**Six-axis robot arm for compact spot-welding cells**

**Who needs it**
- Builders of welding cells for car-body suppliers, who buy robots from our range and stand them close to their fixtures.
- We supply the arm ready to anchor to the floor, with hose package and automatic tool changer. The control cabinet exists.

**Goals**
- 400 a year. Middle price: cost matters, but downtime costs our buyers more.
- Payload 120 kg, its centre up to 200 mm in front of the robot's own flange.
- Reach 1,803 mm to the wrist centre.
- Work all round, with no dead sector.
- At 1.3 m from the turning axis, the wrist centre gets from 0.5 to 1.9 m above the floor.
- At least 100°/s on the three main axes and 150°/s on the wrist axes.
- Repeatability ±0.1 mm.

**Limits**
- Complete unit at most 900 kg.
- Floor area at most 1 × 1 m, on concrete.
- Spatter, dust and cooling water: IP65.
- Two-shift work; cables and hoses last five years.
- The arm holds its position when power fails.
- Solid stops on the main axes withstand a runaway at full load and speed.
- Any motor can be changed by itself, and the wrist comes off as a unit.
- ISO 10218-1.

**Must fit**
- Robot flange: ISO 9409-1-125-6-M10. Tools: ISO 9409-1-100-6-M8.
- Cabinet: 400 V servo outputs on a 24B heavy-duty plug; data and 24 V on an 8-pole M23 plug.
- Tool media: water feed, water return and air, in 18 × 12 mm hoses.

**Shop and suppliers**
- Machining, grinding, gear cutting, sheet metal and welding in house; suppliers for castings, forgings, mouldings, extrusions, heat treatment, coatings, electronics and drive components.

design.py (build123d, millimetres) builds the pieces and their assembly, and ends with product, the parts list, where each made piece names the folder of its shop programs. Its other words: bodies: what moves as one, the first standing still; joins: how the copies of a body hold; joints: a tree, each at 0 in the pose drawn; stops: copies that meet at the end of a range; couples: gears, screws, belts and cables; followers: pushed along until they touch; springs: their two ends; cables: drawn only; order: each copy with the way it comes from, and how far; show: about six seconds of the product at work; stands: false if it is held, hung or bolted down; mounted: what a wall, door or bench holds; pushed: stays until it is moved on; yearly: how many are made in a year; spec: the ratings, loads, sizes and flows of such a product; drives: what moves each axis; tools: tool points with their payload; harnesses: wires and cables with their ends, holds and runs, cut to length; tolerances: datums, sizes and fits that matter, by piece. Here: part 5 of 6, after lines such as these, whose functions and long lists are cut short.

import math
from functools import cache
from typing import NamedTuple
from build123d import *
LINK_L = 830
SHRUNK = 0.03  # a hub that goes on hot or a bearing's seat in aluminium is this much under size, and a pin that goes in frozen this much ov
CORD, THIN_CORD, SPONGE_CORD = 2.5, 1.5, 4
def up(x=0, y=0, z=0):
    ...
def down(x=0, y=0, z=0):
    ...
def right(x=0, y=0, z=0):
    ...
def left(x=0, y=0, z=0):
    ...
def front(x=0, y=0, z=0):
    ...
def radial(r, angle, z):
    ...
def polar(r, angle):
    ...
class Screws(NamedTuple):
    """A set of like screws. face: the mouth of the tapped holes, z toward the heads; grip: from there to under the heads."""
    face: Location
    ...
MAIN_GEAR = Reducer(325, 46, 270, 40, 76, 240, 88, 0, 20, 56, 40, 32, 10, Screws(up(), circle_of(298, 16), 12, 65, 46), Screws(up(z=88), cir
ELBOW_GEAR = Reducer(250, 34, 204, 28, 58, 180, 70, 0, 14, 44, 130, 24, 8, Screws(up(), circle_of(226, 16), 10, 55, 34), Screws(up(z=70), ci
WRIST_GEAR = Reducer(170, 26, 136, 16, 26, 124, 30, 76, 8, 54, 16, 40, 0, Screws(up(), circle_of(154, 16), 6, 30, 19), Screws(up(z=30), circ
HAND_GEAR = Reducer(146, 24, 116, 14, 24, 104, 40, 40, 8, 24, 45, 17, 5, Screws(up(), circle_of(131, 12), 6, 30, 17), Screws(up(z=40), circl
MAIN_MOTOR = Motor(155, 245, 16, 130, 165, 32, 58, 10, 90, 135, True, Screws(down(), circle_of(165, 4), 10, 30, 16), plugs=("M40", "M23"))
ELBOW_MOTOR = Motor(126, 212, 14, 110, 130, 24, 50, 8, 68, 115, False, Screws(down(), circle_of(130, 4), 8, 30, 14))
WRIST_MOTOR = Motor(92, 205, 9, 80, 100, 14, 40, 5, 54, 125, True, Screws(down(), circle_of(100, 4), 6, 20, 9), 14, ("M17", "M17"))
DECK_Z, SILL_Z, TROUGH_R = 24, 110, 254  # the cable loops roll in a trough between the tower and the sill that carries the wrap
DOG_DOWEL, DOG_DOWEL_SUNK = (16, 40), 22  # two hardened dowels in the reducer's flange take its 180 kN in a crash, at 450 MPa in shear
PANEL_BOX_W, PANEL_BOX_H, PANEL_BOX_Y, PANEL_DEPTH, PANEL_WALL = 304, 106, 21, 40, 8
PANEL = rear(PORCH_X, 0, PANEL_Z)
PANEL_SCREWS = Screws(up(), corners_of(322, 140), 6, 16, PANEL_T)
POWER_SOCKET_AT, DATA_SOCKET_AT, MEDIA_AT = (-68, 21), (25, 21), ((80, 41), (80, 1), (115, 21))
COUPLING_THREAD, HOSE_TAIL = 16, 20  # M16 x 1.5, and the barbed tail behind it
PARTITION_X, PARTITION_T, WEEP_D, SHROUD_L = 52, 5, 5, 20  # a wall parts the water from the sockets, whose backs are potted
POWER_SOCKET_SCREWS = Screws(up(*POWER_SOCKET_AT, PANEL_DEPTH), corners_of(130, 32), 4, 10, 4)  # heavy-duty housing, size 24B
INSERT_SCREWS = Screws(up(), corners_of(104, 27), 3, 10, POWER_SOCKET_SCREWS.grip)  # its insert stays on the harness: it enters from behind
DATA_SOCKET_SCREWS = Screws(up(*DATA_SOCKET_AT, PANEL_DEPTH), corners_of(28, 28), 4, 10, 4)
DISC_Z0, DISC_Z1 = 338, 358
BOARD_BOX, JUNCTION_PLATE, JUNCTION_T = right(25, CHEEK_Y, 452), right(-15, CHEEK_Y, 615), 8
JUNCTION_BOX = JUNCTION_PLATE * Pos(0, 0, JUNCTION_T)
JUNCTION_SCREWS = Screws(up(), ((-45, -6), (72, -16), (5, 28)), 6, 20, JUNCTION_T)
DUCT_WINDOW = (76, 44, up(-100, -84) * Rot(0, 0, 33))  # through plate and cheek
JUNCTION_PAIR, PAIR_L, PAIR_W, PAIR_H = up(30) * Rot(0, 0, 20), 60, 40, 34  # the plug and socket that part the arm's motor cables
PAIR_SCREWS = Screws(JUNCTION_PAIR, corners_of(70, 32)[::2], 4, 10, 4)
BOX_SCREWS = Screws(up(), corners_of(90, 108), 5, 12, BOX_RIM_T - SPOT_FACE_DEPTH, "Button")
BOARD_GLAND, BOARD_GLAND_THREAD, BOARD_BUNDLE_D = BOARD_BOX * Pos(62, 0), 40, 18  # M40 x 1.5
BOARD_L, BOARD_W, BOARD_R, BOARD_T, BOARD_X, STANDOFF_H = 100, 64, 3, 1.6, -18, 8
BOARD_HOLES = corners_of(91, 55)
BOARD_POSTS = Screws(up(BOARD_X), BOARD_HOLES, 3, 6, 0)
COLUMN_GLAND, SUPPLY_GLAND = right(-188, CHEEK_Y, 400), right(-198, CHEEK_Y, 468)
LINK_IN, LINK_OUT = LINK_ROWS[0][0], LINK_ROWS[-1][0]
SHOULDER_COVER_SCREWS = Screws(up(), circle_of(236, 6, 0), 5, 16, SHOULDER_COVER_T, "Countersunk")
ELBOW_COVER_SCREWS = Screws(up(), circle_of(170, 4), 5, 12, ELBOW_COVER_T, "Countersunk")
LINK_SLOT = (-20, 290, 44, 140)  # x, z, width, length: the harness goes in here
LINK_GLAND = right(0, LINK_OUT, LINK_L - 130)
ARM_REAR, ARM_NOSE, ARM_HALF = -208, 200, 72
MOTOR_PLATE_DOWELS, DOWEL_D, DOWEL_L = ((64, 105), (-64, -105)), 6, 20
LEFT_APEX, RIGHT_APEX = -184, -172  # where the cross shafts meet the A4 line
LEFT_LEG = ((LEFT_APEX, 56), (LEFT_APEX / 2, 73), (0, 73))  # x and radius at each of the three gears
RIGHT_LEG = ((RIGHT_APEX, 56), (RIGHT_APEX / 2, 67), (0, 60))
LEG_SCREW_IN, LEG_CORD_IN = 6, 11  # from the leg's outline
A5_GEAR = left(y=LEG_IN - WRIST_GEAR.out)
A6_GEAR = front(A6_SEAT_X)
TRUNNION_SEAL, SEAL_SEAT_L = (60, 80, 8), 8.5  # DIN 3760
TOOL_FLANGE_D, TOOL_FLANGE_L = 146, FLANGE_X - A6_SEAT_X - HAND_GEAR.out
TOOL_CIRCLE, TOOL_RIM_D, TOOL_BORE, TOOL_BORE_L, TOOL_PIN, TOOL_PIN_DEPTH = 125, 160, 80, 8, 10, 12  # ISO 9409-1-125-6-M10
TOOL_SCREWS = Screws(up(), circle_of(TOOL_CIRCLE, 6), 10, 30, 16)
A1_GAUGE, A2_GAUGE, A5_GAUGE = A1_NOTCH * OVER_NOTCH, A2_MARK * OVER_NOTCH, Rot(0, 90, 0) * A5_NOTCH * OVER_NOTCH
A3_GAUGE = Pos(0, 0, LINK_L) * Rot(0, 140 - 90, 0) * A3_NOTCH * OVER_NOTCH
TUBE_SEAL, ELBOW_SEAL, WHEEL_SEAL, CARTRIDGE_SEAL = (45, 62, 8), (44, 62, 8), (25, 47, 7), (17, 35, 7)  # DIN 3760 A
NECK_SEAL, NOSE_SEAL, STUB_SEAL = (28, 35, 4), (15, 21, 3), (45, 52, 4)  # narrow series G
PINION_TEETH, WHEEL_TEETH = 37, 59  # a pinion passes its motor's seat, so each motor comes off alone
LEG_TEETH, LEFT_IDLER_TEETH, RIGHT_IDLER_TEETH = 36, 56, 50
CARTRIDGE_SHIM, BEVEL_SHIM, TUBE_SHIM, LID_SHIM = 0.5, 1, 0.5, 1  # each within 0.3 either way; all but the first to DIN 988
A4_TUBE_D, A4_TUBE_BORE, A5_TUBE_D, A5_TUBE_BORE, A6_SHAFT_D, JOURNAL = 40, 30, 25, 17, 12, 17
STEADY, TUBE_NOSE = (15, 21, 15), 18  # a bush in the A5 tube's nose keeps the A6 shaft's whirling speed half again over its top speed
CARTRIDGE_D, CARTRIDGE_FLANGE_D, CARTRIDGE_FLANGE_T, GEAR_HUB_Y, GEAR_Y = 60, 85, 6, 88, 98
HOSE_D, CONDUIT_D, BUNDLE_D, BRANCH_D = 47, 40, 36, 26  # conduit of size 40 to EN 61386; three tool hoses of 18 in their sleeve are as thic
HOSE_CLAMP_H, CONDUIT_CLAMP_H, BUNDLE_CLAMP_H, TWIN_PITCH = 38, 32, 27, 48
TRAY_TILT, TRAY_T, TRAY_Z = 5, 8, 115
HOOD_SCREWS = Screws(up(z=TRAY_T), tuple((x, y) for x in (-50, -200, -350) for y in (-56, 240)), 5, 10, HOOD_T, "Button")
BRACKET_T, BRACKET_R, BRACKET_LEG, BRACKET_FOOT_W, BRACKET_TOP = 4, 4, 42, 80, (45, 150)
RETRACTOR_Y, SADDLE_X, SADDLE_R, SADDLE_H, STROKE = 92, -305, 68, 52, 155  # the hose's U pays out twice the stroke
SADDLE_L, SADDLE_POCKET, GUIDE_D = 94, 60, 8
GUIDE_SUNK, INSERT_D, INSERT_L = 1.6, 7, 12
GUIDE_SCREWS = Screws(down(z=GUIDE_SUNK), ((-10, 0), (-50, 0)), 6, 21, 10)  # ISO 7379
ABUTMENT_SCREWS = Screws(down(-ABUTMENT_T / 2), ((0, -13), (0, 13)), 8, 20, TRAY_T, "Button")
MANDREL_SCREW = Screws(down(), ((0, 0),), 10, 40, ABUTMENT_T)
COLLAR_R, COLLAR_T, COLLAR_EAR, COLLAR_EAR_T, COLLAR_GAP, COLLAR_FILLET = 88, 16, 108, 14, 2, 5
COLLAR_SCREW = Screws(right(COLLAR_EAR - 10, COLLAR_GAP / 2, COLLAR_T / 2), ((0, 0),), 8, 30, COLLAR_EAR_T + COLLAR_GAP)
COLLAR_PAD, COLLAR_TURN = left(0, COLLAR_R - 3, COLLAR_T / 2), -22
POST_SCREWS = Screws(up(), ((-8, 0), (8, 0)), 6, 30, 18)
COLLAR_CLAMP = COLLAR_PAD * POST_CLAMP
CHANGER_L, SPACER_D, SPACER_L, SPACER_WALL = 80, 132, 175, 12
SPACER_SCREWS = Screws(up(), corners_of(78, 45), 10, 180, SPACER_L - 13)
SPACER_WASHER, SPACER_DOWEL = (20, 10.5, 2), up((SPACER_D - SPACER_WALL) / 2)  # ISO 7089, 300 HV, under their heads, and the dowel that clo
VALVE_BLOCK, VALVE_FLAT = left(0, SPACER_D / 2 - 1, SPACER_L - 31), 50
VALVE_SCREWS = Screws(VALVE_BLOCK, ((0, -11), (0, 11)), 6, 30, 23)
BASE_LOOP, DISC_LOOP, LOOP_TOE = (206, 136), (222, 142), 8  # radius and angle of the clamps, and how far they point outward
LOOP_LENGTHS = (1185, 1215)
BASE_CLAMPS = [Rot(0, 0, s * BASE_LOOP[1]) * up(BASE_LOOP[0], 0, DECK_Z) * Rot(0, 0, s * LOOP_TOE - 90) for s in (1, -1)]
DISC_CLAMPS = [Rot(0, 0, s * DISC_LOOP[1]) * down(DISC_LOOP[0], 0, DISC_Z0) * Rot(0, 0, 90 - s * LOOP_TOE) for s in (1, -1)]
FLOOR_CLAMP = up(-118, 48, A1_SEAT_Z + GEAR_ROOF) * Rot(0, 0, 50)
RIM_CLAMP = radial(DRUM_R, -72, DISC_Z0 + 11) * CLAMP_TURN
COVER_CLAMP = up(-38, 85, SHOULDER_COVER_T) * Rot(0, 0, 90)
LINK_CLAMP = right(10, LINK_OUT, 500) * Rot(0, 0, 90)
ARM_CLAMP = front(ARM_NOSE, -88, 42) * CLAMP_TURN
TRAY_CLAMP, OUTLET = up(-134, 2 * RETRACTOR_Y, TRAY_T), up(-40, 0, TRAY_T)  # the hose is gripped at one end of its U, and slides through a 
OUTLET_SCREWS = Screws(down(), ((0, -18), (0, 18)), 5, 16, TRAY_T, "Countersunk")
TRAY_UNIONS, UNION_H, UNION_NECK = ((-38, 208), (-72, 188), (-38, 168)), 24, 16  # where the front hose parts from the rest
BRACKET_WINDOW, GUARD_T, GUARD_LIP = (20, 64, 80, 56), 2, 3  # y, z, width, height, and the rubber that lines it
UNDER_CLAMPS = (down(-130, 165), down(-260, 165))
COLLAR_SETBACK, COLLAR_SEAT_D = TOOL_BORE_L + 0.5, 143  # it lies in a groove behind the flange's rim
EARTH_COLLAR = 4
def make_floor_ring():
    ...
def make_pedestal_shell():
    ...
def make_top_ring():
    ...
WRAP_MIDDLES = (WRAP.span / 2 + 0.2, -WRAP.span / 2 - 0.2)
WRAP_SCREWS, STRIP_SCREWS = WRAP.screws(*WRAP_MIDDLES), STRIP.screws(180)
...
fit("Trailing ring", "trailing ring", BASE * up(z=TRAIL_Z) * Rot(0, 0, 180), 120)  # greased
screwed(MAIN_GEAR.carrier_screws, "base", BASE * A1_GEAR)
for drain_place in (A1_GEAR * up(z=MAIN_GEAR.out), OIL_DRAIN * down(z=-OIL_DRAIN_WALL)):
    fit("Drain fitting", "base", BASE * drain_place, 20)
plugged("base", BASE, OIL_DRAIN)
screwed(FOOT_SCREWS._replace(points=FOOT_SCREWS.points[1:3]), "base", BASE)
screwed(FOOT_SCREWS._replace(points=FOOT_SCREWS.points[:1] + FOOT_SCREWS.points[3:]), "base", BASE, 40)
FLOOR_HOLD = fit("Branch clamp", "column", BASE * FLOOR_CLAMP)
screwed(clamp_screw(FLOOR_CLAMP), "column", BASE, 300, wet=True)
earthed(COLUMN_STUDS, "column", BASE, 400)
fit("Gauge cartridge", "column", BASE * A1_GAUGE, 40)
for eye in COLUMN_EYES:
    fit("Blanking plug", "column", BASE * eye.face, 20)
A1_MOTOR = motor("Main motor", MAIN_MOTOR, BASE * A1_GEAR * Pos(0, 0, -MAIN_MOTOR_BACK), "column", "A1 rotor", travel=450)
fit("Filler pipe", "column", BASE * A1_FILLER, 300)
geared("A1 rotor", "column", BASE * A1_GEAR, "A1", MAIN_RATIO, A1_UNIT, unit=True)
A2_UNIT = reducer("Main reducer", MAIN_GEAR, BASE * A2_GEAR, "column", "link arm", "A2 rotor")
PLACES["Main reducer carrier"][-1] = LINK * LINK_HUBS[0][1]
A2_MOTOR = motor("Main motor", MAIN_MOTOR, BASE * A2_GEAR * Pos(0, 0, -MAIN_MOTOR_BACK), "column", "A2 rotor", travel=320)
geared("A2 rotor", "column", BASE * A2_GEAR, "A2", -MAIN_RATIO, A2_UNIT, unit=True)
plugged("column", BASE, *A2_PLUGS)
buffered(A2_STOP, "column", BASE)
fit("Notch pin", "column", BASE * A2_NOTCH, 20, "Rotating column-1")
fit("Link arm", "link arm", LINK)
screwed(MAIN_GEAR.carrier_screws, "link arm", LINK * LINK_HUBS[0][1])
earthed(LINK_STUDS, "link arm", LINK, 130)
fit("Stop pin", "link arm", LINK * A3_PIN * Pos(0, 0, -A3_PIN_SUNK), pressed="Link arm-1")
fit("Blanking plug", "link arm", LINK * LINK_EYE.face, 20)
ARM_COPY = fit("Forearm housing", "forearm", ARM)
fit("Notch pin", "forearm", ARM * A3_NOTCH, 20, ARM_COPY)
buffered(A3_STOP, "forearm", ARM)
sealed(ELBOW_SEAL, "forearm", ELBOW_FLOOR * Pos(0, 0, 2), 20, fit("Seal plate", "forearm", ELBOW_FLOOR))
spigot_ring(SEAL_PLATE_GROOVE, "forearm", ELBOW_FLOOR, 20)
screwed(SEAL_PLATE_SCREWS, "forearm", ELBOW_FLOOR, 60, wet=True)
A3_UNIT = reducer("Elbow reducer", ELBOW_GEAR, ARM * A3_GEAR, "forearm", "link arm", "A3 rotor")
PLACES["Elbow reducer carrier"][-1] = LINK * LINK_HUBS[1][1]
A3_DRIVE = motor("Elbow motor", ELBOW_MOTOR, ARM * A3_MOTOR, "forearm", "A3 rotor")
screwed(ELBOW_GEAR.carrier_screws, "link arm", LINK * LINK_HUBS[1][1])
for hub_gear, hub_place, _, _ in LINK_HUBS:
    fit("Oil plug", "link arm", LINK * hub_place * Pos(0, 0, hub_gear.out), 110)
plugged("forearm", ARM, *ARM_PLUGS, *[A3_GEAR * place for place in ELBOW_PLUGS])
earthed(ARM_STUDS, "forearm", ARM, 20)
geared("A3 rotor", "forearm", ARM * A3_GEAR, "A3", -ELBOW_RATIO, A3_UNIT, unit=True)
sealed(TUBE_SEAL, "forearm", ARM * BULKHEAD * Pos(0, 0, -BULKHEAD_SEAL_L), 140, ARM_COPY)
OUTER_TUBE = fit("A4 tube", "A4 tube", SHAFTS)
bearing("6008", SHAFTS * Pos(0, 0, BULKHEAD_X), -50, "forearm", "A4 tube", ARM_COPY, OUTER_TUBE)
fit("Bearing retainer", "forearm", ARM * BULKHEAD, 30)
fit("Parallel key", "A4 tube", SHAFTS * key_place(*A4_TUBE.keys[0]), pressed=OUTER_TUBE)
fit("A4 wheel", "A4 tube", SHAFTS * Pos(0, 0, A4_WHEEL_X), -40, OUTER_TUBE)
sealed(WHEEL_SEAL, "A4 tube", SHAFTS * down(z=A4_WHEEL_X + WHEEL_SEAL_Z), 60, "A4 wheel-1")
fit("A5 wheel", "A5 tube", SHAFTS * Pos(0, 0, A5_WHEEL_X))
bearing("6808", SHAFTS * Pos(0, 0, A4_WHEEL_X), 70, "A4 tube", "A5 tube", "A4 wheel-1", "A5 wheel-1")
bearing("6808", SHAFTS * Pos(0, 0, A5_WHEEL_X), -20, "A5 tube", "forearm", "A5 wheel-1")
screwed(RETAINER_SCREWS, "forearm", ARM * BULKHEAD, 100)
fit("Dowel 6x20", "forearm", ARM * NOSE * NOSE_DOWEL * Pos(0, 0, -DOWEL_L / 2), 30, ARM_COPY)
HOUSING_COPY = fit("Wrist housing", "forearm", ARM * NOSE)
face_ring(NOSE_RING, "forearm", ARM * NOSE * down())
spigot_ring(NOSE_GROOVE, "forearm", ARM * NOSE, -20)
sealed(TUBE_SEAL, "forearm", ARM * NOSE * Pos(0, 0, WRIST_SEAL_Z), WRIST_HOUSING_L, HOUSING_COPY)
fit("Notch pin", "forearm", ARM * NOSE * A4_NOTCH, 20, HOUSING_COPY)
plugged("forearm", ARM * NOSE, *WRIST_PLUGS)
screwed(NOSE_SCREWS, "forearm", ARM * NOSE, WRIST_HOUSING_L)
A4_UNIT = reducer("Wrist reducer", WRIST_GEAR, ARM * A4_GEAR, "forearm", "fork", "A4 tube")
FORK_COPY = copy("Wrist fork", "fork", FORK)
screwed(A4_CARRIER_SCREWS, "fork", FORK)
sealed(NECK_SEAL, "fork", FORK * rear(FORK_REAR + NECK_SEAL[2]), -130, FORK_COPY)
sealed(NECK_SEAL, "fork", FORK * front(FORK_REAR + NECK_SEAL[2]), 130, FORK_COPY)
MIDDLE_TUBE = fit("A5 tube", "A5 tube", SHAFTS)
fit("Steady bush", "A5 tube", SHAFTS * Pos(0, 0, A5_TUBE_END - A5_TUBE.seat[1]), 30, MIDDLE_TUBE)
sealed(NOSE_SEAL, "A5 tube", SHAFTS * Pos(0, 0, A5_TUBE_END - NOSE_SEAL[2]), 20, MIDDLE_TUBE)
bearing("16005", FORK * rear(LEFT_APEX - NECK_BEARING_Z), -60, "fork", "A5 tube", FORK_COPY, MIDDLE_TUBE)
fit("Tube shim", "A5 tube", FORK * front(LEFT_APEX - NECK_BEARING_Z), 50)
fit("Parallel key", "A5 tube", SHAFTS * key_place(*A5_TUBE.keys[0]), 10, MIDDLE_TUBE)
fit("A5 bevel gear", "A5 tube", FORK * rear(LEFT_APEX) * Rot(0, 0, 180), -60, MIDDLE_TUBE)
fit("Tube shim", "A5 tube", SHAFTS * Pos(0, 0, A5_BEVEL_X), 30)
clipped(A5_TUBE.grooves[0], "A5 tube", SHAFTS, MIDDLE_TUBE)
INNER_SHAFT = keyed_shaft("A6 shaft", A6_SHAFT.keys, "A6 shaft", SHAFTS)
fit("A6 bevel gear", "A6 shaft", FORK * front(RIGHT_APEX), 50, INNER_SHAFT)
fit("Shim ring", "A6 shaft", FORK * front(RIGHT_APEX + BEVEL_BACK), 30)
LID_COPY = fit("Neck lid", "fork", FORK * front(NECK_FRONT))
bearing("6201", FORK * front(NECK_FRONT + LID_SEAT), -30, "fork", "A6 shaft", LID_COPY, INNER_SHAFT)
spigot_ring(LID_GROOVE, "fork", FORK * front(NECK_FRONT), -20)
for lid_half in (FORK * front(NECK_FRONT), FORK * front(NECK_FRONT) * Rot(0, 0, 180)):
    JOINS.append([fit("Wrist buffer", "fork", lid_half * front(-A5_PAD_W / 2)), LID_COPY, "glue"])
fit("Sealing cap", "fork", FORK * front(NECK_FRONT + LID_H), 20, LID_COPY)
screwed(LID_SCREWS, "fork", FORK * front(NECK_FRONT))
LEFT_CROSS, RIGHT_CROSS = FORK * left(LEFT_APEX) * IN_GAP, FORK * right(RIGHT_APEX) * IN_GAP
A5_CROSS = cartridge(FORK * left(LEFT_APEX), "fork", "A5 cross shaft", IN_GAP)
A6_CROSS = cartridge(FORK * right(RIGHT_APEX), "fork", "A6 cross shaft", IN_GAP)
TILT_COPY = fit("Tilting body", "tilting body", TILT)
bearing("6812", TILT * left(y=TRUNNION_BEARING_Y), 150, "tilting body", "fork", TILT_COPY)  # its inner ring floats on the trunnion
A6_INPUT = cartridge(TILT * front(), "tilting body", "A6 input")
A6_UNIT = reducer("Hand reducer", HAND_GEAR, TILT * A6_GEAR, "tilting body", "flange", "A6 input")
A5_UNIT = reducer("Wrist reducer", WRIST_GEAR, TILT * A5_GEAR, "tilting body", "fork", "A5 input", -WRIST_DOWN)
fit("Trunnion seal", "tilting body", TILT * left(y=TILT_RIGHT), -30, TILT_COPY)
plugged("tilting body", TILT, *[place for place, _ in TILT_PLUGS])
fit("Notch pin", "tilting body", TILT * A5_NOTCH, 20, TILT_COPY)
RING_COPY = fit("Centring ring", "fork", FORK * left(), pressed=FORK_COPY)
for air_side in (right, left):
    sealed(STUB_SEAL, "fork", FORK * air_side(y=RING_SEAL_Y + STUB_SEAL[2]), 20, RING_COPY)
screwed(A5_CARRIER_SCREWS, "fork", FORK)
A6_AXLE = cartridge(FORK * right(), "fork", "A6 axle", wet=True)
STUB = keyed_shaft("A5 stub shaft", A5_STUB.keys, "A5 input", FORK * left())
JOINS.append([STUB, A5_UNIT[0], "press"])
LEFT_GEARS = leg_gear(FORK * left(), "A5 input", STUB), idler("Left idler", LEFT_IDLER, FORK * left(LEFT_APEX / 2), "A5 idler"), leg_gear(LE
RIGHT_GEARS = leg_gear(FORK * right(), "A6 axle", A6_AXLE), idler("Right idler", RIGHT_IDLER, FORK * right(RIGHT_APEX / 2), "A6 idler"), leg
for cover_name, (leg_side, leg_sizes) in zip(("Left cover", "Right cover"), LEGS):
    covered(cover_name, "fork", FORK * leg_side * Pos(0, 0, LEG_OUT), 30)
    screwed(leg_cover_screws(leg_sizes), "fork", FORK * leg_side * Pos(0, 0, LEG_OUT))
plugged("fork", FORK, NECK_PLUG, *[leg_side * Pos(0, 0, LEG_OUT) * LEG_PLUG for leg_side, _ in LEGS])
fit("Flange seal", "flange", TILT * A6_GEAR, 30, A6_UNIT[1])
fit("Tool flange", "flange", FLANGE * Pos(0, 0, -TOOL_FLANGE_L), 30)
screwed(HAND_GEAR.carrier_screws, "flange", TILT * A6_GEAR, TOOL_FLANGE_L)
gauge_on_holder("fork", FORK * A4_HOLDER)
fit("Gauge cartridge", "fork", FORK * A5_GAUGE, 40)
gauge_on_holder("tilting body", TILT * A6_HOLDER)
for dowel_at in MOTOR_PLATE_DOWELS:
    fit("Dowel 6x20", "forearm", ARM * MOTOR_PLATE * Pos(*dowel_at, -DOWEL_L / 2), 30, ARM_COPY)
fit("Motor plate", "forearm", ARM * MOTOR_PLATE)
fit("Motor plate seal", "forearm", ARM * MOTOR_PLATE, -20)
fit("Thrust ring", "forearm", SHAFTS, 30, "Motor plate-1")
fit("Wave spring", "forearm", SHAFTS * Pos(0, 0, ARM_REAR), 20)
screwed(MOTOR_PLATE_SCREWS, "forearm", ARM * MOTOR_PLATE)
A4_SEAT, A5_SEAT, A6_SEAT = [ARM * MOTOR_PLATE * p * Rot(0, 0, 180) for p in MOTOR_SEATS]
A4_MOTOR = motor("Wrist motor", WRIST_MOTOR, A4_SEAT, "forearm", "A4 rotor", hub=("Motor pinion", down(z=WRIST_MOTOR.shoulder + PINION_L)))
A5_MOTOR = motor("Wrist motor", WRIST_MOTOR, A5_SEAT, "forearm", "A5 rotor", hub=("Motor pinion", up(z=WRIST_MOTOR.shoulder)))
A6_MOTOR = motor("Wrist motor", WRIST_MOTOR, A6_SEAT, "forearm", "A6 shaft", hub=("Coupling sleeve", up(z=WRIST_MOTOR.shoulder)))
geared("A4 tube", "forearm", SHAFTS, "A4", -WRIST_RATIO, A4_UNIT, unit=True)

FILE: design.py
geared("A4 rotor", "forearm", A4_SEAT, "A4 tube", -WHEEL_TEETH / PINION_TEETH, ["Motor pinion-1", "A4 wheel-1"])
geared("A5 input", "tilting body", FORK * A5_GEAR, "A5", WRIST_RATIO, A5_UNIT, unit=True)  # here the case is the output, which adds one turn
geared("A5 idler", "fork", FORK * left(LEFT_APEX / 2, GEAR_Y), "A5 input", -LEG_TEETH / LEFT_IDLER_TEETH * (WRIST_RATIO + 1) / WRIST_RATIO, [LEFT_GEARS[1], LEFT_GEARS[0]])
geared("A5 cross shaft", "fork", LEFT_CROSS, "A5 idler", -LEFT_IDLER_TEETH / LEG_TEETH, [LEFT_GEARS[2], LEFT_GEARS[1]])
geared("A5 tube", "fork", SHAFTS, "A5 cross shaft", 1, ["A5 bevel gear-1", A5_CROSS])
geared("A5 rotor", "forearm", A5_SEAT, "A5 tube", -WHEEL_TEETH / PINION_TEETH, ["Motor pinion-2", "A5 wheel-1"])  # it also turns with each turn of A4
geared("A6 input", "tilting body", TILT * A6_GEAR, "A6", -HAND_RATIO, A6_UNIT, unit=True)
geared("A6 axle", "fork", FORK * right(), "A6 input", -1, [A6_AXLE, A6_INPUT])  # it also turns once with each turn of A5
geared("A6 idler", "fork", FORK * right(RIGHT_APEX / 2, -GEAR_Y), "A6 axle", -LEG_TEETH / RIGHT_IDLER_TEETH, [RIGHT_GEARS[1], RIGHT_GEARS[0]])
geared("A6 cross shaft", "fork", RIGHT_CROSS, "A6 idler", -RIGHT_IDLER_TEETH / LEG_TEETH, [RIGHT_GEARS[2], RIGHT_GEARS[1]])
geared("A6 shaft", "fork", SHAFTS, "A6 cross shaft", -1, ["A6 bevel gear-1", A6_CROSS])

# Resolver board, glands and clamps of the harness
BOARD = BASE * BOARD_BOX * Pos(BOARD_X, 0, STANDOFF_H)
BOARD_HOLD = fit("Board gland", "column", BASE * BOARD_GLAND, 30)
step([copy("Standoff", "column", BASE * BOARD_BOX * p) for p in BOARD_POSTS.places()], BOARD, 20)
fit("Resolver board", "column", BOARD, 30)
screwed(Screws(up(), BOARD_HOLES, 3, 6, BOARD_T), "column", BOARD)
COLUMN_HOLD = fit("Conduit gland", "column", BASE * COLUMN_GLAND, 30)
SUPPLY_HOLD = fit("Conduit gland", "column", BASE * SUPPLY_GLAND, 30)
SHOULDER = LINK * right(y=LINK_OUT)
fit("Shoulder cover", "link arm", SHOULDER, 30)
screwed(SHOULDER_COVER_SCREWS, "link arm", SHOULDER)
fit("Elbow cover", "link arm", SHOULDER * Pos(0, LINK_L), 30)
screwed(ELBOW_COVER_SCREWS, "link arm", SHOULDER * Pos(0, LINK_L))
SHOULDER_HOLD = clamp("Twin clamp", "link arm", SHOULDER * COVER_CLAMP)
HOSE_HOLD = clamp("Conduit clamp", "link arm", LINK * LINK_CLAMP)
LINK_HOLD = fit("Sleeve gland", "link arm", LINK * LINK_GLAND, 30)
for gauge_place in (A2_GAUGE, A3_GAUGE):
    fit("Gauge cartridge", "link arm", LINK * gauge_place, 50)
fit("Junction plate", "column", BASE * JUNCTION_PLATE, 30)
screwed(JUNCTION_SCREWS, "column", BASE * JUNCTION_PLATE)
PAIR = BASE * JUNCTION_BOX * JUNCTION_PAIR
step([copy("Junction socket", "column", PAIR), copy("Junction plug", "column", PAIR * Pos(0, 0, PAIR_H))], PAIR, 30)
screwed(PAIR_SCREWS, "column", BASE * JUNCTION_BOX)

# Retraction box
for bracket_name, foot in zip(("Front bracket", "Rear bracket"), FOOT_SCREW_SETS):
    fit(bracket_name, "forearm", ARM, 30)
    screwed(foot, "forearm", ARM)
JOINS.append([fit("Edge guard", "forearm", ARM * front(ARM_NOSE - BRACKET_T, *BRACKET_WINDOW[:2]), 20), "Front bracket-1", "snap"])
ARM_HOLD = clamp("Elbow clamp", "forearm", ARM * ARM_CLAMP, length=20)
fit("Lock nut", "forearm", ARM * ARM_CLAMP * down(z=-BRACKET_T), 20)
aside()
fit("Box tray", "forearm", BOX)
UNDER_HOLDS = [clamp("Branch clamp", "forearm", BOX * p) for p in UNDER_CLAMPS]
clamp("Hose clamp", "forearm", BOX * TRAY_CLAMP)
fit("Outlet trumpet", "forearm", BOX * OUTLET, 30)
screwed(OUTLET_SCREWS, "forearm", BOX * OUTLET)
step([copy("Elbow union", "forearm", BOX * Pos(x, y, TRAY_T)) for x, y in TRAY_UNIONS], BOX, 50)
step([copy("Union nut", "forearm", BOX * down(x, y)) for x, y in TRAY_UNIONS], BOX, -40)
aside()
fit("Hose saddle", "saddle", BOX * SADDLE)
for insert_place in GUIDE_SCREWS.places():
    fit("Threaded insert", "saddle", BOX * SADDLE * insert_place, 20, "Hose saddle-1")  # knurled, and pressed in hot
bring("saddle", BOX, 30)
step([copy("Guide screw", "saddle", BOX * SADDLE * p) for p in GUIDE_SCREWS.places()], BOX, -30)
SPRING = BOX * ABUTMENT * SPRING_SEAT
aside()
fit("Spring abutment", "forearm", BOX * ABUTMENT)
fit("Spring mandrel", "forearm", SPRING, 30)
screwed(MANDREL_SCREW, "forearm", SPRING)
fit("Return spring", "forearm", SPRING, 160)
bring("spring on its mandrel", SPRING, -100)
screwed(ABUTMENT_SCREWS, "forearm", BOX * ABUTMENT)
bring("retraction box", BOX, 80)
for tray_screws in TRAY_SCREW_SETS:
    screwed(tray_screws, "forearm", BOX)
JOINTS.append({"name": "hose retractor", "type": "slide", "on": "forearm", "moves": "saddle", "at": point(BOX * SADDLE), "axis": way(BOX, 1, 0, 0), "range": [0, STROKE]})

# The harness is laid first. The connector box takes its ends from behind, and then it and the covers go on
CONNECTORS = BASE * PANEL
aside()
fit("Connector box", "base", CONNECTORS)
fit("Connector box seal", "base", CONNECTORS, -20)
fit("Motor socket", "base", CONNECTORS * POWER_SOCKET_SCREWS.face, 30)
screwed(POWER_SOCKET_SCREWS, "base", CONNECTORS)
fit("Motor insert", "base", CONNECTORS * POWER_SOCKET_SCREWS.face, -70)
screwed(INSERT_SCREWS, "base", CONNECTORS * POWER_SOCKET_SCREWS.face, 30)
fit("Data socket", "base", CONNECTORS * DATA_SOCKET_SCREWS.face, 30)
screwed(DATA_SOCKET_SCREWS, "base", CONNECTORS)
step([copy("Media coupling", "base", CONNECTORS * Pos(x, y, PANEL_DEPTH)) for x, y in MEDIA_AT], CONNECTORS, 30)
bring("connectors", CONNECTORS, 60)
screwed(PANEL_SCREWS, "base", CONNECTORS)
for cover_name, box_place, box_screws in (("Oval cover", BOARD_BOX, BOX_SCREWS), ("Junction cover", JUNCTION_BOX, JUNCTION_COVER_SCREWS)):
    covered(cover_name, "column", BASE * box_place, 90)
    screwed(box_screws, "column", BASE * box_place)
for wrap_side, middle in zip(("left", "right"), WRAP_MIDDLES):
    aside()
    wrap_copy, liner_copy = [copy(sheet_name, "base", BASE * Rot(0, 0, middle)) for sheet_name in ("Base wrap", "Glide liner")]
    for sheet_copy in (wrap_copy, liner_copy):
        step([sheet_copy], BASE * radial(0, middle, 0), -100)
    JOINS.append([liner_copy, wrap_copy, "glue"])
    bring(f"{wrap_side} wrap", BASE * radial(0, middle, 0), 100)
step([copy("Rear strip", "base", BASE * Rot(0, 0, 180))], BASE * radial(0, 180, 0), 100)
for sheet_screw in WRAP_SCREWS + STRIP_SCREWS:
    screwed(sheet_screw, "base", BASE)
RIM_HOLD = clamp("Twin clamp", "column", BASE * RIM_CLAMP)
fit("Box hood", "forearm", BOX * Pos(0, 0, TRAY_T), 90)
screwed(HOOD_SCREWS, "forearm", BOX)

# Hose holder and tool changer
COLLAR = FLANGE * Pos(0, 0, -COLLAR_T - COLLAR_SETBACK) * Rot(0, 0, COLLAR_TURN)
for collar_place in (COLLAR, COLLAR * Rot(0, 0, 180)):
    step([copy("Holder collar", "flange", collar_place)], collar_place * left(), 80)
for collar_place in (COLLAR, COLLAR * Rot(0, 0, 180)):
    screwed(COLLAR_SCREW, "flange", collar_place)
JOINS += [[f"Holder collar-{k}", "Tool flange-1", "clamp"] for k in (1, 2)]
fit("Clamp post", "flange", COLLAR * COLLAR_PAD, 30)
screwed(POST_SCREWS, "flange", COLLAR * COLLAR_PAD)
clamp("Hose clamp", "flange", COLLAR * COLLAR_CLAMP, length=POST_CLAMP_SCREW.length)
fit("Dowel 10x20", "flange", FLANGE * Pos(TOOL_CIRCLE / 2, 0, -TOOL_PIN_DEPTH + 1), 30, "Tool flange-1")
fit("Tool changer", "flange", FLANGE, 30)
screwed(TOOL_SCREWS, "flange", FLANGE, CHANGER_L)
SPACER = FLANGE * Pos(0, 0, CHANGER_L)
fit("Dowel 6x20", "flange", SPACER * SPACER_DOWEL * Pos(0, 0, -DOWEL_L / 2), 30, "Tool changer-1")
aside()
fit("Tool spacer", "flange", SPACER)
step([copy("Hardened washer M10", "flange", SPACER * p) for p in SPACER_SCREWS.places(WASHER_SEAT_Z)], SPACER, 20)
screwed(SPACER_SCREWS, "flange", SPACER)
bring("spacer with its screws", SPACER, 25)
led(SPACER, (0, 0, 25), (0, 200, 0))
fit("Valve block", "flange", SPACER * VALVE_BLOCK, 30)  # no tool is fitted, so its ports have no lines
screwed(VALVE_SCREWS, "flange", SPACER)


# ---------------------------------------------------------------- Harness
# The cabinet is left out. From it come, through the two sockets on the base:
#   400 V three-phase from one servo amplifier for each motor: A1 and A2 18.5 A (peak 42), A3 8.2 A (peak 19), A4 to A6 4.4 A (peak 10), with earth;
#   24 V from the amplifiers' brake outputs, 1.2 A at most for each brake, in that motor's cable, or for A1 and A2 in one beside it; the brakes close without it;
#   24 V, 0.3 A and an RS-485 pair for the resolver board, which excites each resolver with 7 V at 8 kHz and reads it and the winding sensor through a cable of its own.
# The motor socket's leading earth contact is wired to the base, and from there an earth wire crosses each of A1, A2 and A3, from stud to stud.
# Every screen has a pole at both ends. The arm's cables part from the base's in the junction box and at the resolver board.
# Emergency stop, guard and enabling switches act in the cabinet, which closes the brakes and takes the torque off.
POLES = 7  # of each axis's module in the motor socket
DATA_NETS = ("+24V", "GND", "BUS_A", "BUS_B", "GND")
CORE_COLOURS = ("white", "brown", "green", "yellow", "grey", "pink", "blue", "red")
MAIN_CABLE, ELBOW_CABLE, WRIST_CABLE = ("3x6", 12.3, 18.5), ("4x1.5+2x0.75", 10, 8.2), ("6x0.75", 8, 4.4)  # cores, outside, amps
SERVOS = [("Main motor", MAIN_MOTOR, k, MAIN_CABLE) for k in (0, 1)] + [("Elbow motor", ELBOW_MOTOR, 0, ELBOW_CABLE)] + [("Wrist motor", WRIST_MOTOR, k, WRIST_CABLE) for k in (0, 1, 2)]


def resolver_nets(axis):
    """One amplifier excites the three main axes, another the wrist."""
    group = "AB"[axis > 3]
    return f"EXC{group}_P", f"EXC{group}_N", f"SIN{axis}_P", f"SIN{axis}_N", f"COS{axis}_P", f"COS{axis}_N", f"TEMP{axis}", "GND", "GND"


def signal_cores(nets, amps):
    """Pin to pin; the last is the screen."""
    return [[net, str(pin), str(pin), *((CORE_COLOURS[pin - 1], amps) if pin < len(nets) else ("screen", 0))] for pin, net in enumerate(nets, 1)]


def held(name, place, height, **more):
    return {"by": name, "at": point(place, z=height), "along": way(place, 1, 0, 0), **more}


def led_through(frame, *points):
    return [point(frame, *p) for p in points]


def round_tower(side):
    """Forward along the trough, up, and back under the column's disc."""
    low, high = DECK_Z + BUNDLE_CLAMP_H, DISC_Z0 - BUNDLE_CLAMP_H
    stations = [(105, low), (75, low), (45, low + 4), (22, low + 50), (10, (low + high) / 2), (22, high - 50), (45, high - 4), (75, high), (105, high)]
    return led_through(BASE, *[(*polar(DISC_LOOP[0], side * angle), z) for angle, z in stations])


def gland(name, place):
    return {"by": name, "at": point(place, z=4), "along": way(place)}


def through(body, place, at, heading):
    return [body, point(place, *at), way(place, *heading)]


ENDS = {"X30": {"on": "Connector box-1", "drawn": "Motor insert-1", "by": "heavy-duty", "amps": 40, "at": point(CONNECTORS * POWER_SOCKET_SCREWS.face, z=-SHROUD_L), "out": way(CONNECTORS, z=-1)},
        "X31": {"on": "Connector box-1", "drawn": "Data socket-1", "by": "M23", "at": point(CONNECTORS * DATA_SOCKET_SCREWS.face, z=-SHROUD_L), "out": way(CONNECTORS, z=-1)},
        **{name: {"on": "Junction plate-1", "drawn": f"{piece}-1", "by": "heavy-duty", "amps": 16, "at": point(PLACES[piece][0], -PAIR_L / 2 - 8, 0, PAIR_H / 2), "out": way(PAIR, -1, 0, 0), "keyed": "as pins and as sockets"}
           for name, piece in (("XS", "Junction socket"), ("XP", "Junction plug"))},
        "J1": {"board": "Resolver board-1", "ref": "J1"}}
LINES = [{"kind": "4x0.25 screened twisted-pair robot cable", "d": 5.3, "from": "X31", "to": "J1", "cores": signal_cores(DATA_NETS, 0.3)}]
EARTH_WIRES = [["PE", start, end, f"{size} mm2 green-yellow flex", 0] for start, end, size in (("X30.PE", "PE1.1", 6), ("PE2.1", "PE4.1", 6), ("PE5.1", "PE6.1", 4), ("PE7.1", "PE8.1", 4))]
for axis, (servo_name, servo, index, (cable_size, cable_d, amps)) in enumerate(SERVOS, 1):
    for socket_index, end_name in enumerate((f"M{axis}", f"R{axis}")):
        mouth = PLACES[f"{servo_name} stator"][index] * motor_socket(servo, socket_index)
        ENDS[end_name] = {"on": f"{servo_name} stator-{index + 1}", "by": servo.plugs[socket_index], "at": point(mouth), "out": way(mouth), "keyed": "by its insert and the length of its branch",
                          "fitted_in_place": axis > 2}  # the arm's plugs get their housings after the link arm is threaded
    ENDS[f"J{axis + 1}"] = {"board": "Resolver board-1", "ref": f"J{axis + 1}"}  # each axis's plug has a number of ways of its own
    motor_cores = (("U", "black", amps), ("V", "brown", amps), ("W", "grey", amps), ("PE", "green-yellow", 0), ("BRAKE+", "red 0.75 mm2", 1.2), ("BRAKE-", "blue 0.75 mm2", 1.2), ("SCREEN", "screen", 0))
    first_pole = {"X30": POLES * (axis - 1), "XS": POLES * (axis - 3), "XP": POLES * (axis - 3), f"M{axis}": 0}
    for start, end in (("X30", "XS"), ("XP", f"M{axis}")) if axis > 2 else (("X30", f"M{axis}"),):
        cores = [[f"A{axis} {net}", str(first_pole[start] + pin), str(first_pole[end] + pin), colour, load] for pin, (net, colour, load) in enumerate(motor_cores, 1)]
        if servo is MAIN_MOTOR:  # earth and brake run beside the phases, as one cable for all would be too thick for the A1 loop
            (net, first_pin, last_pin, *_), brake_cores, cores = cores[3], cores[4:6], cores[:3] + cores[6:]
            EARTH_WIRES.append([net, f"{start}.{first_pin}", f"{end}.{last_pin}", "6 mm2 green-yellow flex", 0])
            LINES.append({"kind": "2x0.75 robot cable", "d": 5.6, "from": start, "to": end, "cores": brake_cores})
        LINES.append({"kind": f"{cable_size} screened robot cable", "d": cable_d, "from": start, "to": end, "cores": cores})
    LINES.append({"kind": "8x0.14 screened twisted-pair robot cable", "d": 5.4, "from": f"J{axis + 1}", "to": f"R{axis}", "cores": signal_cores(resolver_nets(axis), 0.05)})
for number, frame, heading in ((1, BASE, (1, -0.3, 0)), (2, BASE, (0, -1, 0)), (4, BASE, (-1, 0, 0)), (5, BASE, (-1, 0, 0)), (6, LINK, (1, 0, 1)), (7, LINK, (0, 0, 1)), (8, ARM, (0, 0, 1))):
    stud_place = PLACES["Earth stud"][number - 1]
    ENDS[f"PE{number}"] = {"on": f"Earth stud-{number}", "by": "ring M6", "at": point(stud_place, z=EARTH_COLLAR), "out": way(frame, *heading), "row": way(stud_place)}

HOLDS = {"base": held(BASE_HOLDS[0], BASE * BASE_CLAMPS[0], BUNDLE_CLAMP_H),
         "disc": held(DISC_HOLDS[0], BASE * DISC_CLAMPS[0], BUNDLE_CLAMP_H),
         "floor": held(FLOOR_HOLD, BASE * FLOOR_CLAMP, BUNDLE_CLAMP_H),
         "column": gland(COLUMN_HOLD, BASE * COLUMN_GLAND),
         "rim": held(RIM_HOLD, BASE * RIM_CLAMP, CONDUIT_CLAMP_H, after=RIM_HOLD),
         "shoulder": held(SHOULDER_HOLD, SHOULDER * COVER_CLAMP, CONDUIT_CLAMP_H),
         "link": gland(LINK_HOLD, LINK * LINK_GLAND),
         "arm": held(ARM_HOLD, ARM * ARM_CLAMP, CONDUIT_CLAMP_H),
         "tray front": held(UNDER_HOLDS[0], BOX * UNDER_CLAMPS[0], BUNDLE_CLAMP_H),
         "tray rear": held(UNDER_HOLDS[1], BOX * UNDER_CLAMPS[1], BUNDLE_CLAMP_H),
         "slot": {"at": point(BASE, -196, 26, 362), "along": way(BASE, 0.15, -1, 1.2)},
         "front": {"at": point(BASE, 128, 40, 445), "along": way(BASE, 0, -1, 0)},
         "duct": {"at": point(BASE * JUNCTION_PLATE * DUCT_WINDOW[2], z=-3), "along": way(BASE * JUNCTION_PLATE * DUCT_WINDOW[2], 1, 0.5, 1.2)},
         "window": {"by": BOARD_HOLD, "at": point(BASE * BOARD_GLAND), "along": way(BASE * BOARD_GLAND)},
         "link inside": {"at": point(LINK, LINK_SLOT[0], -190, LINK_SLOT[1] + 70), "along": way(LINK, 0, 1, 2.2)}}
CONDUIT, SLEEVE = "conduit 30", "sleeve"
RUNS = [{"via": ["X30", 280, "base"], "cover": "braid"},
        ["X31", 325, *led_through(BASE, (-250, 30, 200)), "base"],
        {"via": ["base", LOOP_LENGTHS[0], *round_tower(1), "disc"], "cover": "braid"},
        {"via": ["disc", 136, "slot"], "cover": "braid"},
        {"via": ["slot", 150, "column"], "cover": "ties"},
        {"via": ["slot", 238, "duct"], "cover": "braid"},
        ["duct", 135, "XS"],
        ["duct", 150, "XP"],
        {"via": ["slot", 164, "M1"], "cover": "braid"},
        ["slot", 200, "R1"],
        {"via": ["slot", 105, "floor"], "cover": "ties"},
        {"via": ["floor", 330, *led_through(BASE, (-60, 108, 420), (70, 112, 432)), "front"], "cover": "braid"},
        {"via": ["front", 425, "M2"], "cover": "braid"},
        ["front", 340, "R2"],
        {"via": ["front", 155, "window"], "cover": "ties"},
        *[["window", length, f"J{k}"] for k, length in enumerate((185, 135, 135, 155, 155, 175, 175), 1)],
        {"via": ["column", 415, *led_through(BASE, (-150, -225, 385), (-50, -295, 355)), "rim"], "cover": CONDUIT},
        {"via": ["rim", 620, "shoulder"], "cover": CONDUIT},
        {"via": ["shoulder", 298, "link inside"], "cover": CONDUIT},
        {"via": ["link inside", 405, *led_through(LINK, (-5, -146, 590)), "link"], "cover": "braid"},
        {"via": ["link", 660, "arm"], "cover": SLEEVE},
        {"via": ["arm", 340, *led_through(ARM, (198, 10, 56), (150, 120, 85)), "tray front"], "cover": "braid"},
        {"via": ["tray front", 130, "tray rear"], "cover": "braid"},
        ["X30", 265, "PE1"],
        ["base", 110, "PE2"],
        ["slot", 90, "PE4"],
        ["slot", 115, "PE5"],
        ["link inside", 140, "PE6"],
        ["link inside", 105, "PE7"],
        ["tray rear", 145, "PE8"],
        *[["tray rear", 340, *led_through(ARM, (-160, 172, 112), (-222, 192, 60)), end] for end in ("M3", "R3")],
        *[["tray rear", length, end] for end, length in dict(M4=295, R4=310, M5=415, R5=450, M6=345, R6=370).items()]]

# Cooling water and air for the tool, from the couplings on the base to those in the retraction box
MEDIA = ("water feed", "water return", "air")
SUPPLY = {
    "name": "Tool supply", "after": "@retraction box",
    "ends": {f"{medium} {where}": {"on": f"{piece}-{k}", "by": "fitting", "at": point(place, z=-neck), "out": way(place, z=-1)}
             for where, piece, neck in (("out", "Elbow union", UNION_NECK), ("in", "Media coupling", 10)) for k, (medium, place) in enumerate(zip(MEDIA, PLACES[piece]), 1)},
    "holds": {"base": held(BASE_HOLDS[1], BASE * BASE_CLAMPS[1], BUNDLE_CLAMP_H),
              "disc": held(DISC_HOLDS[1], BASE * DISC_CLAMPS[1], BUNDLE_CLAMP_H),
              "column": gland(SUPPLY_HOLD, BASE * SUPPLY_GLAND),
              "rim": held(RIM_HOLD, BASE * RIM_CLAMP, CONDUIT_CLAMP_H + TWIN_PITCH, after=RIM_HOLD),
              "shoulder": held(SHOULDER_HOLD, SHOULDER * COVER_CLAMP, CONDUIT_CLAMP_H + TWIN_PITCH),
              "link": held(HOSE_HOLD, LINK * LINK_CLAMP, CONDUIT_CLAMP_H),
              "arm": held(ARM_HOLD, ARM * ARM_CLAMP, CONDUIT_CLAMP_H + TWIN_PITCH),
              "bracket": {"at": point(ARM, 160, 80, 36), "along": way(ARM, -0.45, 1, -0.55)}},
    "runs": [*[[f"{medium} in", length, "base"] for medium, length in zip(MEDIA, (295, 280, 282))],
             {"via": ["base", LOOP_LENGTHS[1], *round_tower(-1), "disc"], "cover": "braid"},
             {"via": ["disc", 338, *led_through(BASE, (-208, -30, 348), (-210, -8, 400), (-208, -38, 460)), "column"], "cover": "braid"},
             {"via": ["column", 520, *led_through(BASE, (-190, -230, 435), (-90, -340, 365)), "rim"], "cover": SLEEVE},
             {"via": ["rim", 680, "shoulder"], "cover": SLEEVE},
             {"via": ["shoulder", 440, "link"], "cover": SLEEVE},
             {"via": ["link", 760, "arm"], "cover": SLEEVE},
             {"via": ["arm", 232, "bracket"], "cover": "braid"},
             *[["bracket", length, f"{medium} out"] for medium, length in zip(MEDIA, (177, 164, 134))]],
    "cables": [{"kind": "black PU hose 18x12", "d": 18, "from": f"{medium} in", "to": f"{medium} out"} for medium in MEDIA],
}
DRAIN_LINE = {
    "name": "A1 oil drain", "after": "Drain fitting-2",
    "ends": {name: {"on": f"Drain fitting-{k}", "by": "fitting", "at": point(place, z=HOSE_TAIL), "out": way(place)} for k, (name, place) in enumerate(zip(("reducer", "plug"), PLACES["Drain fitting"]), 1)},
    "runs": [["reducer", 330, "plug"]],
    "cables": [{"kind": "PU hose 10x7", "d": 10, "from": "reducer", "to": "plug"}],
}
HARNESSES = [{"name": "Robot harness", "after": "@retraction box", "ends": ENDS, "holds": HOLDS, "runs": RUNS, "cables": LINES, "wires": EARTH_WIRES}, SUPPLY, DRAIN_LINE]

# The front hose is a bought wear part. It pays out of the box, so it has no fixed length; its lines end below the holder, for the tool.
HOSE_Z, U_X = TRAY_T + HOSE_CLAMP_H, SADDLE_X - SADDLE_L + SADDLE_R
HOLDER = COLLAR * COLLAR_CLAMP * Pos(0, 0, HOSE_CLAMP_H)
CABLES = [
    {"d": HOSE_D, "finish": "black rubber", "through": [
        through("forearm", BOX * TRAY_CLAMP, (28, 0, HOSE_CLAMP_H), (-1, 0, 0)),
        *[through("saddle", BOX * Pos(U_X, RETRACTOR_Y, HOSE_Z) * Rot(0, 0, a), (RETRACTOR_Y, 0, 0), (0, 1, 0)) for a in (90, 180, 270)],
        through("forearm", BOX * OUTLET, (0, 0, HOSE_CLAMP_H), (1, 0, 0)),
        through("fork", FORK, (-150, 0, 212), (1, 0, -0.2)),
        through("fork", FORK, (50, 0, 112), (1, 0, -1)),
        through("flange", HOLDER, (40, 0, 0), (-1, 0, 0)),
        through("flange", HOLDER, (-35, 0, 0), (-1, 0, 0))]},
    *[{"d": 12, "finish": "black rubber", "through": [through("forearm", BOX * Pos(x, y, TRAY_T), (-16, 0, UNION_H), (-1, 0, 0)),
                                                       through("forearm", BOX * TRAY_CLAMP, (26, 13 * (1 - k), HOSE_CLAMP_H), (-1, 0, 0))]} for k, (x, y) in enumerate(TRAY_UNIONS)],
    *[{"d": 13, "finish": "black rubber", "through": [through("flange", HOLDER * Rot(a, 0, 0), (-30, 0, 16), (-1, 0, 0)), through("flange", HOLDER * Rot(a, 0, 0), (-135, 0, 72), (-1, 0, 1.2))]} for a in range(-45, 166, 30)],
    {"d": 14, "finish": "#4f86e0 plastic", "through": [through("flange", HOLDER, (-30, 0, -8), (-1, 0, 0)), through("flange", FLANGE, (-110, 90, 105), (-1, -1, 0)),
                                                        through("flange", FLANGE, (-TOOL_FLANGE_D / 2 - 32, 0, 34), (1, 0, 0))]},
]


def placed(name, piece):
    return [place * piece for place in PLACES[name]]


if __name__ == "__main__":
    assembly = Compound(children=[
        *placed("Floor ring", make_floor_ring()),  # Floor ring
        *placed("Pedestal shell", make_pedestal_shell()),  # Pedestal shell
        *placed("Top ring", make_top_ring()),  # Top ring
        *placed("Base", make_base()),  # Base
        *placed("Base wrap", make_base_wrap()),  # Base wrap
        *placed("Glide liner", make_glide_liner()),  # Glide liner
        *placed("Rear strip", make_rear_strip()),  # Rear strip
        *placed("Connector box", make_connector_box()),  # Connector box
        *placed("Rotating column", make_rotating_column()),  # Rotating column
        *placed("Oval cover", make_oval_cover()),  # Oval cover
        *placed("Junction plate", make_junction_plate()),  # Junction plate
        *placed("Resolver board", make_resolver_board()),  # Resolver board
        *placed("Link arm", make_link_arm()),  # Link arm
        *placed("Shoulder cover", make_shoulder_cover()),  # Shoulder cover
        *placed("Elbow cover", make_elbow_cover()),  # Elbow cover
        *placed("Forearm housing", make_forearm_housing()),  # Forearm housing
        *placed("Motor plate", make_motor_plate()),  # Motor plate
        *placed("Wrist housing", make_wrist_housing()),  # Wrist housing
        *placed("Wrist fork", make_wrist_fork()),  # Wrist fork
        *placed("Left cover", make_left_cover()),  # Left cover
        *placed("Right cover", make_right_cover()),  # Right cover
        *placed("Neck lid", make_neck_lid()),  # Neck lid
        *placed("Tilting body", make_tilting_body()),  # Tilting body
        *placed("Tool flange", make_tool_flange()),  # Tool flange
        *placed("Motor pinion", make_motor_pinion()),  # Motor pinion
        *placed("A4 wheel", make_a4_wheel()),  # A4 wheel
        *placed("A5 wheel", make_a5_wheel()),  # A5 wheel
        *placed("Leg gear", make_leg_gear()),  # Leg gear
        *placed("Left idler", make_left_idler()),  # Left idler
        *placed("Right idler", make_right_idler()),  # Right idler
        *placed("A5 bevel gear", make_a5_bevel_gear()),  # A5 bevel gear
        *placed("A6 bevel gear", make_a6_bevel_gear()),  # A6 bevel gear

        *placed("Bevel shaft", make_bevel_shaft()),  # Bevel shaft
        *placed("A4 tube", make_a4_tube()),  # A4 tube
        *placed("A5 tube", make_a5_tube()),  # A5 tube
        *placed("A6 shaft", make_a6_shaft()),  # A6 shaft
        *placed("A5 stub shaft", make_a5_stub_shaft()),  # A5 stub shaft
        *placed("Coupling sleeve", make_coupling_sleeve()),  # Coupling sleeve
        *placed("Idler pin", make_idler_pin()),  # Idler pin
        *placed("Centring ring", make_centring_ring()),  # Centring ring
        *placed("Bearing cartridge", make_bearing_cartridge()),  # Bearing cartridge
        *placed("Front bracket", make_front_bracket()),  # Front bracket
        *placed("Rear bracket", make_rear_bracket()),  # Rear bracket
        *placed("Box tray", make_box_tray()),  # Box tray
        *placed("Box hood", make_box_hood()),  # Box hood
        *placed("Hose saddle", make_hose_saddle()),  # Hose saddle
        *placed("Spring abutment", make_spring_abutment()),  # Spring abutment
        *placed("Spring mandrel", make_spring_mandrel()),  # Spring mandrel
        *placed("Return spring", make_return_spring()),  # Return spring
        *placed("Holder collar", make_holder_collar()),  # Holder collar
        *placed("Tool spacer", make_tool_spacer()),  # Tool spacer
        *placed("Junction cover", make_junction_cover()),  # Junction cover
        *placed("Trailing ring", make_trailing_ring()),  # Trailing ring
        *placed("Stop dog", make_stop_dog()),  # Stop dog
        *placed("Wrist buffer", make_wrist_buffer()),  # Wrist buffer
        *placed("Seal plate", make_seal_plate()),  # Seal plate
        *placed("Bearing retainer", make_bearing_retainer()),  # Bearing retainer
        *placed("Gauge holder", make_gauge_holder()),  # Gauge holder
        *placed("Notch pin", make_notch_pin()),  # Notch pin
        *placed("Thrust ring", make_thrust_ring()),  # Thrust ring
        *placed("Crush sleeve", make_crush_sleeve()),  # Crush sleeve
        *placed("Cartridge shim", make_cartridge_shim()),  # Cartridge shim
        *placed("Clamp post", make_clamp_post()),  # Clamp post
        *placed("Main reducer case", reducer_case(MAIN_GEAR)),  # Main reducer case
        *placed("Main reducer carrier", reducer_carrier(MAIN_GEAR)),  # Main reducer carrier
        *placed("Main reducer input", reducer_input(MAIN_GEAR)),  # Main reducer input
        *placed("Main reducer bearing", reducer_bearing(MAIN_GEAR)),  # Main reducer bearing
        *placed("Main reducer seal", reducer_seal(MAIN_GEAR)),  # Main reducer seal
        *placed("Elbow reducer case", reducer_case(ELBOW_GEAR)),  # Elbow reducer case
        *placed("Elbow reducer carrier", reducer_carrier(ELBOW_GEAR)),  # Elbow reducer carrier
        *placed("Elbow reducer input", reducer_input(ELBOW_GEAR)),  # Elbow reducer input
        *placed("Elbow reducer bearing", reducer_bearing(ELBOW_GEAR)),  # Elbow reducer bearing
        *placed("Elbow reducer seal", reducer_seal(ELBOW_GEAR)),  # Elbow reducer seal
        *placed("Wrist reducer case", reducer_case(WRIST_GEAR)),  # Wrist reducer case
        *placed("Wrist reducer carrier", reducer_carrier(WRIST_GEAR)),  # Wrist reducer carrier
        *placed("Wrist reducer input", reducer_input(WRIST_GEAR)),  # Wrist reducer input
        *placed("Wrist reducer bearing", reducer_bearing(WRIST_GEAR)),  # Wrist reducer bearing
        *placed("Wrist reducer seal", reducer_seal(WRIST_GEAR)),  # Wrist reducer seal
        *placed("Hand reducer case", reducer_case(HAND_GEAR)),  # Hand reducer case
        *placed("Hand reducer carrier", reducer_carrier(HAND_GEAR)),  # Hand reducer carrier
        *placed("Hand reducer input", reducer_input(HAND_GEAR)),  # Hand reducer input
        *placed("Hand reducer bearing", reducer_bearing(HAND_GEAR)),  # Hand reducer bearing
        *placed("Hand reducer seal", reducer_seal(HAND_GEAR)),  # Hand reducer seal
        *placed("Main motor stator", motor_housing(MAIN_MOTOR)),  # Main motor stator
        *placed("Main motor rotor", motor_rotor(MAIN_MOTOR)),  # Main motor rotor
        *placed("Main motor brake", motor_brake(MAIN_MOTOR)),  # Main motor brake
        *placed("Main motor resolver", motor_resolver(MAIN_MOTOR)),  # Main motor resolver
        *placed("Elbow motor stator", motor_housing(ELBOW_MOTOR)),  # Elbow motor stator
        *placed("Elbow motor rotor", motor_rotor(ELBOW_MOTOR)),  # Elbow motor rotor
        *placed("Elbow motor brake", motor_brake(ELBOW_MOTOR)),  # Elbow motor brake
        *placed("Elbow motor resolver", motor_resolver(ELBOW_MOTOR)),  # Elbow motor resolver
        *placed("Wrist motor stator", motor_housing(WRIST_MOTOR)),  # Wrist motor stator
        *placed("Wrist motor rotor", motor_rotor(WRIST_MOTOR)),  # Wrist motor rotor
        *placed("Wrist motor brake", motor_brake(WRIST_MOTOR)),  # Wrist motor brake
        *placed("Wrist motor resolver", motor_resolver(WRIST_MOTOR)),  # Wrist motor resolver
        *placed("Bearing 6201 outer ring", bearing_ring("6201", outer=True)),  # Bearing 6201 outer ring
        *placed("Bearing 6201 inner ring", bearing_ring("6201", outer=False)),  # Bearing 6201 inner ring
        *placed("Bearing 6203 outer ring", bearing_ring("6203", outer=True)),  # Bearing 6203 outer ring
        *placed("Bearing 6203 inner ring", bearing_ring("6203", outer=False)),  # Bearing 6203 inner ring
        *placed("Bearing 16005 outer ring", bearing_ring("16005", outer=True)),  # Bearing 16005 outer ring
        *placed("Bearing 16005 inner ring", bearing_ring("16005", outer=False)),  # Bearing 16005 inner ring
        *placed("Bearing 6008 outer ring", bearing_ring("6008", outer=True)),  # Bearing 6008 outer ring
        *placed("Bearing 6008 inner ring", bearing_ring("6008", outer=False)),  # Bearing 6008 inner ring
        *placed("Bearing 6808 outer ring", bearing_ring("6808", outer=True)),  # Bearing 6808 outer ring
        *placed("Bearing 6808 inner ring", bearing_ring("6808", outer=False)),  # Bearing 6808 inner ring
        *placed("Bearing 6812 outer ring", bearing_ring("6812", outer=True)),  # Bearing 6812 outer ring
        *placed("Bearing 6812 inner ring", bearing_ring("6812", outer=False)),  # Bearing 6812 inner ring
        *placed("Parallel key", parallel_key()),  # Parallel key
        *placed("Dowel 6x20", dowel(DOWEL_D, DOWEL_L)),  # Dowel 6x20
        *placed("Dowel 10x20", dowel(TOOL_PIN, DOWEL_L)),  # Dowel 10x20
        *placed("Dowel 16x40", dowel(*DOG_DOWEL)),  # Dowel 16x40
        *placed("Hardened washer M10", ring(*SPACER_WASHER[:2], 0, SPACER_WASHER[2])),  # Hardened washer M10
        *placed("Flange seal", flange_seal()),  # Flange seal
        *placed("Trunnion seal", shaft_seal(*TRUNNION_SEAL)),  # Trunnion seal
        *placed("Shaft seal 15x21x3", shaft_seal(*NOSE_SEAL)),  # Shaft seal 15x21x3
        *placed("Shaft seal 17x35x7", shaft_seal(*CARTRIDGE_SEAL)),  # Shaft seal 17x35x7
        *placed("Shaft seal 25x47x7", shaft_seal(*WHEEL_SEAL)),  # Shaft seal 25x47x7
        *placed("Shaft seal 28x35x4", shaft_seal(*NECK_SEAL)),  # Shaft seal 28x35x4
        *placed("Shaft seal 44x62x8", shaft_seal(*ELBOW_SEAL)),  # Shaft seal 44x62x8
        *placed("Shaft seal 45x52x4", shaft_seal(*STUB_SEAL)),  # Shaft seal 45x52x4
        *placed("Shaft seal 45x62x8", shaft_seal(*TUBE_SEAL)),  # Shaft seal 45x62x8
        *placed("O-ring 56", o_ring(56)),  # O-ring 56
        *placed("O-ring 76", o_ring(76)),  # O-ring 76
        *placed("O-ring 82", o_ring(82)),  # O-ring 82
        *placed("O-ring 112", o_ring(112)),  # O-ring 112
        *placed("O-ring 116", o_ring(116)),  # O-ring 116
        *placed("O-ring 132", o_ring(132)),  # O-ring 132
        *placed("O-ring 200", o_ring(200)),  # O-ring 200
        *placed("O-ring 266", o_ring(266)),  # O-ring 266
        *placed("Left cover seal", cord_seal(leg_circles(LEFT_LEG, -LEG_CORD_IN), THIN_CORD)),  # Left cover seal
        *placed("Right cover seal", cord_seal(leg_circles(RIGHT_LEG, -LEG_CORD_IN), THIN_CORD)),  # Right cover seal
        *placed("Motor plate seal", cord_seal(MOTOR_PLATE_CORD, THIN_CORD)),  # Motor plate seal
        *placed("Connector box seal", cord_seal(PANEL_CUP, SPONGE_CORD)),  # Connector box seal
        *placed("Oval cover seal", cord_seal(BOX_CUP, SPONGE_CORD)),  # Oval cover seal
        *placed("Junction cover seal", cord_seal(JUNCTION_CUP, SPONGE_CORD)),  # Junction cover seal
        *placed("Circlip 17", circlip(17)),  # Circlip 17
        *placed("Circlip 25", circlip(25)),  # Circlip 25
        *placed("Circlip 40", circlip(40)),  # Circlip 40
        *placed("Shaft end washer", end_washer()),  # Shaft end washer
        *placed("Sealing cap", sealing_cap()),  # Sealing cap
        *placed("Shim ring", ring(18, A6_SHAFT_D + 0.1, 0, LID_SHIM)),  # Shim ring
        *placed("Bevel shim", ring(24, JOURNAL + 0.1, 0, BEVEL_SHIM)),  # Bevel shim
        *placed("Tube shim", ring(35, A5_TUBE_D + 0.1, 0, TUBE_SHIM)),  # Tube shim
        *placed("Wave spring", wave_spring()),  # Wave spring
        *placed("Steady bush", ring(STEADY[1] + SHRUNK, STEADY[0], 0, STEADY[2])),  # Steady bush
        *placed("Threaded insert", ring(INSERT_D, GUIDE_SCREWS.m, -INSERT_L, 0)),  # Threaded insert
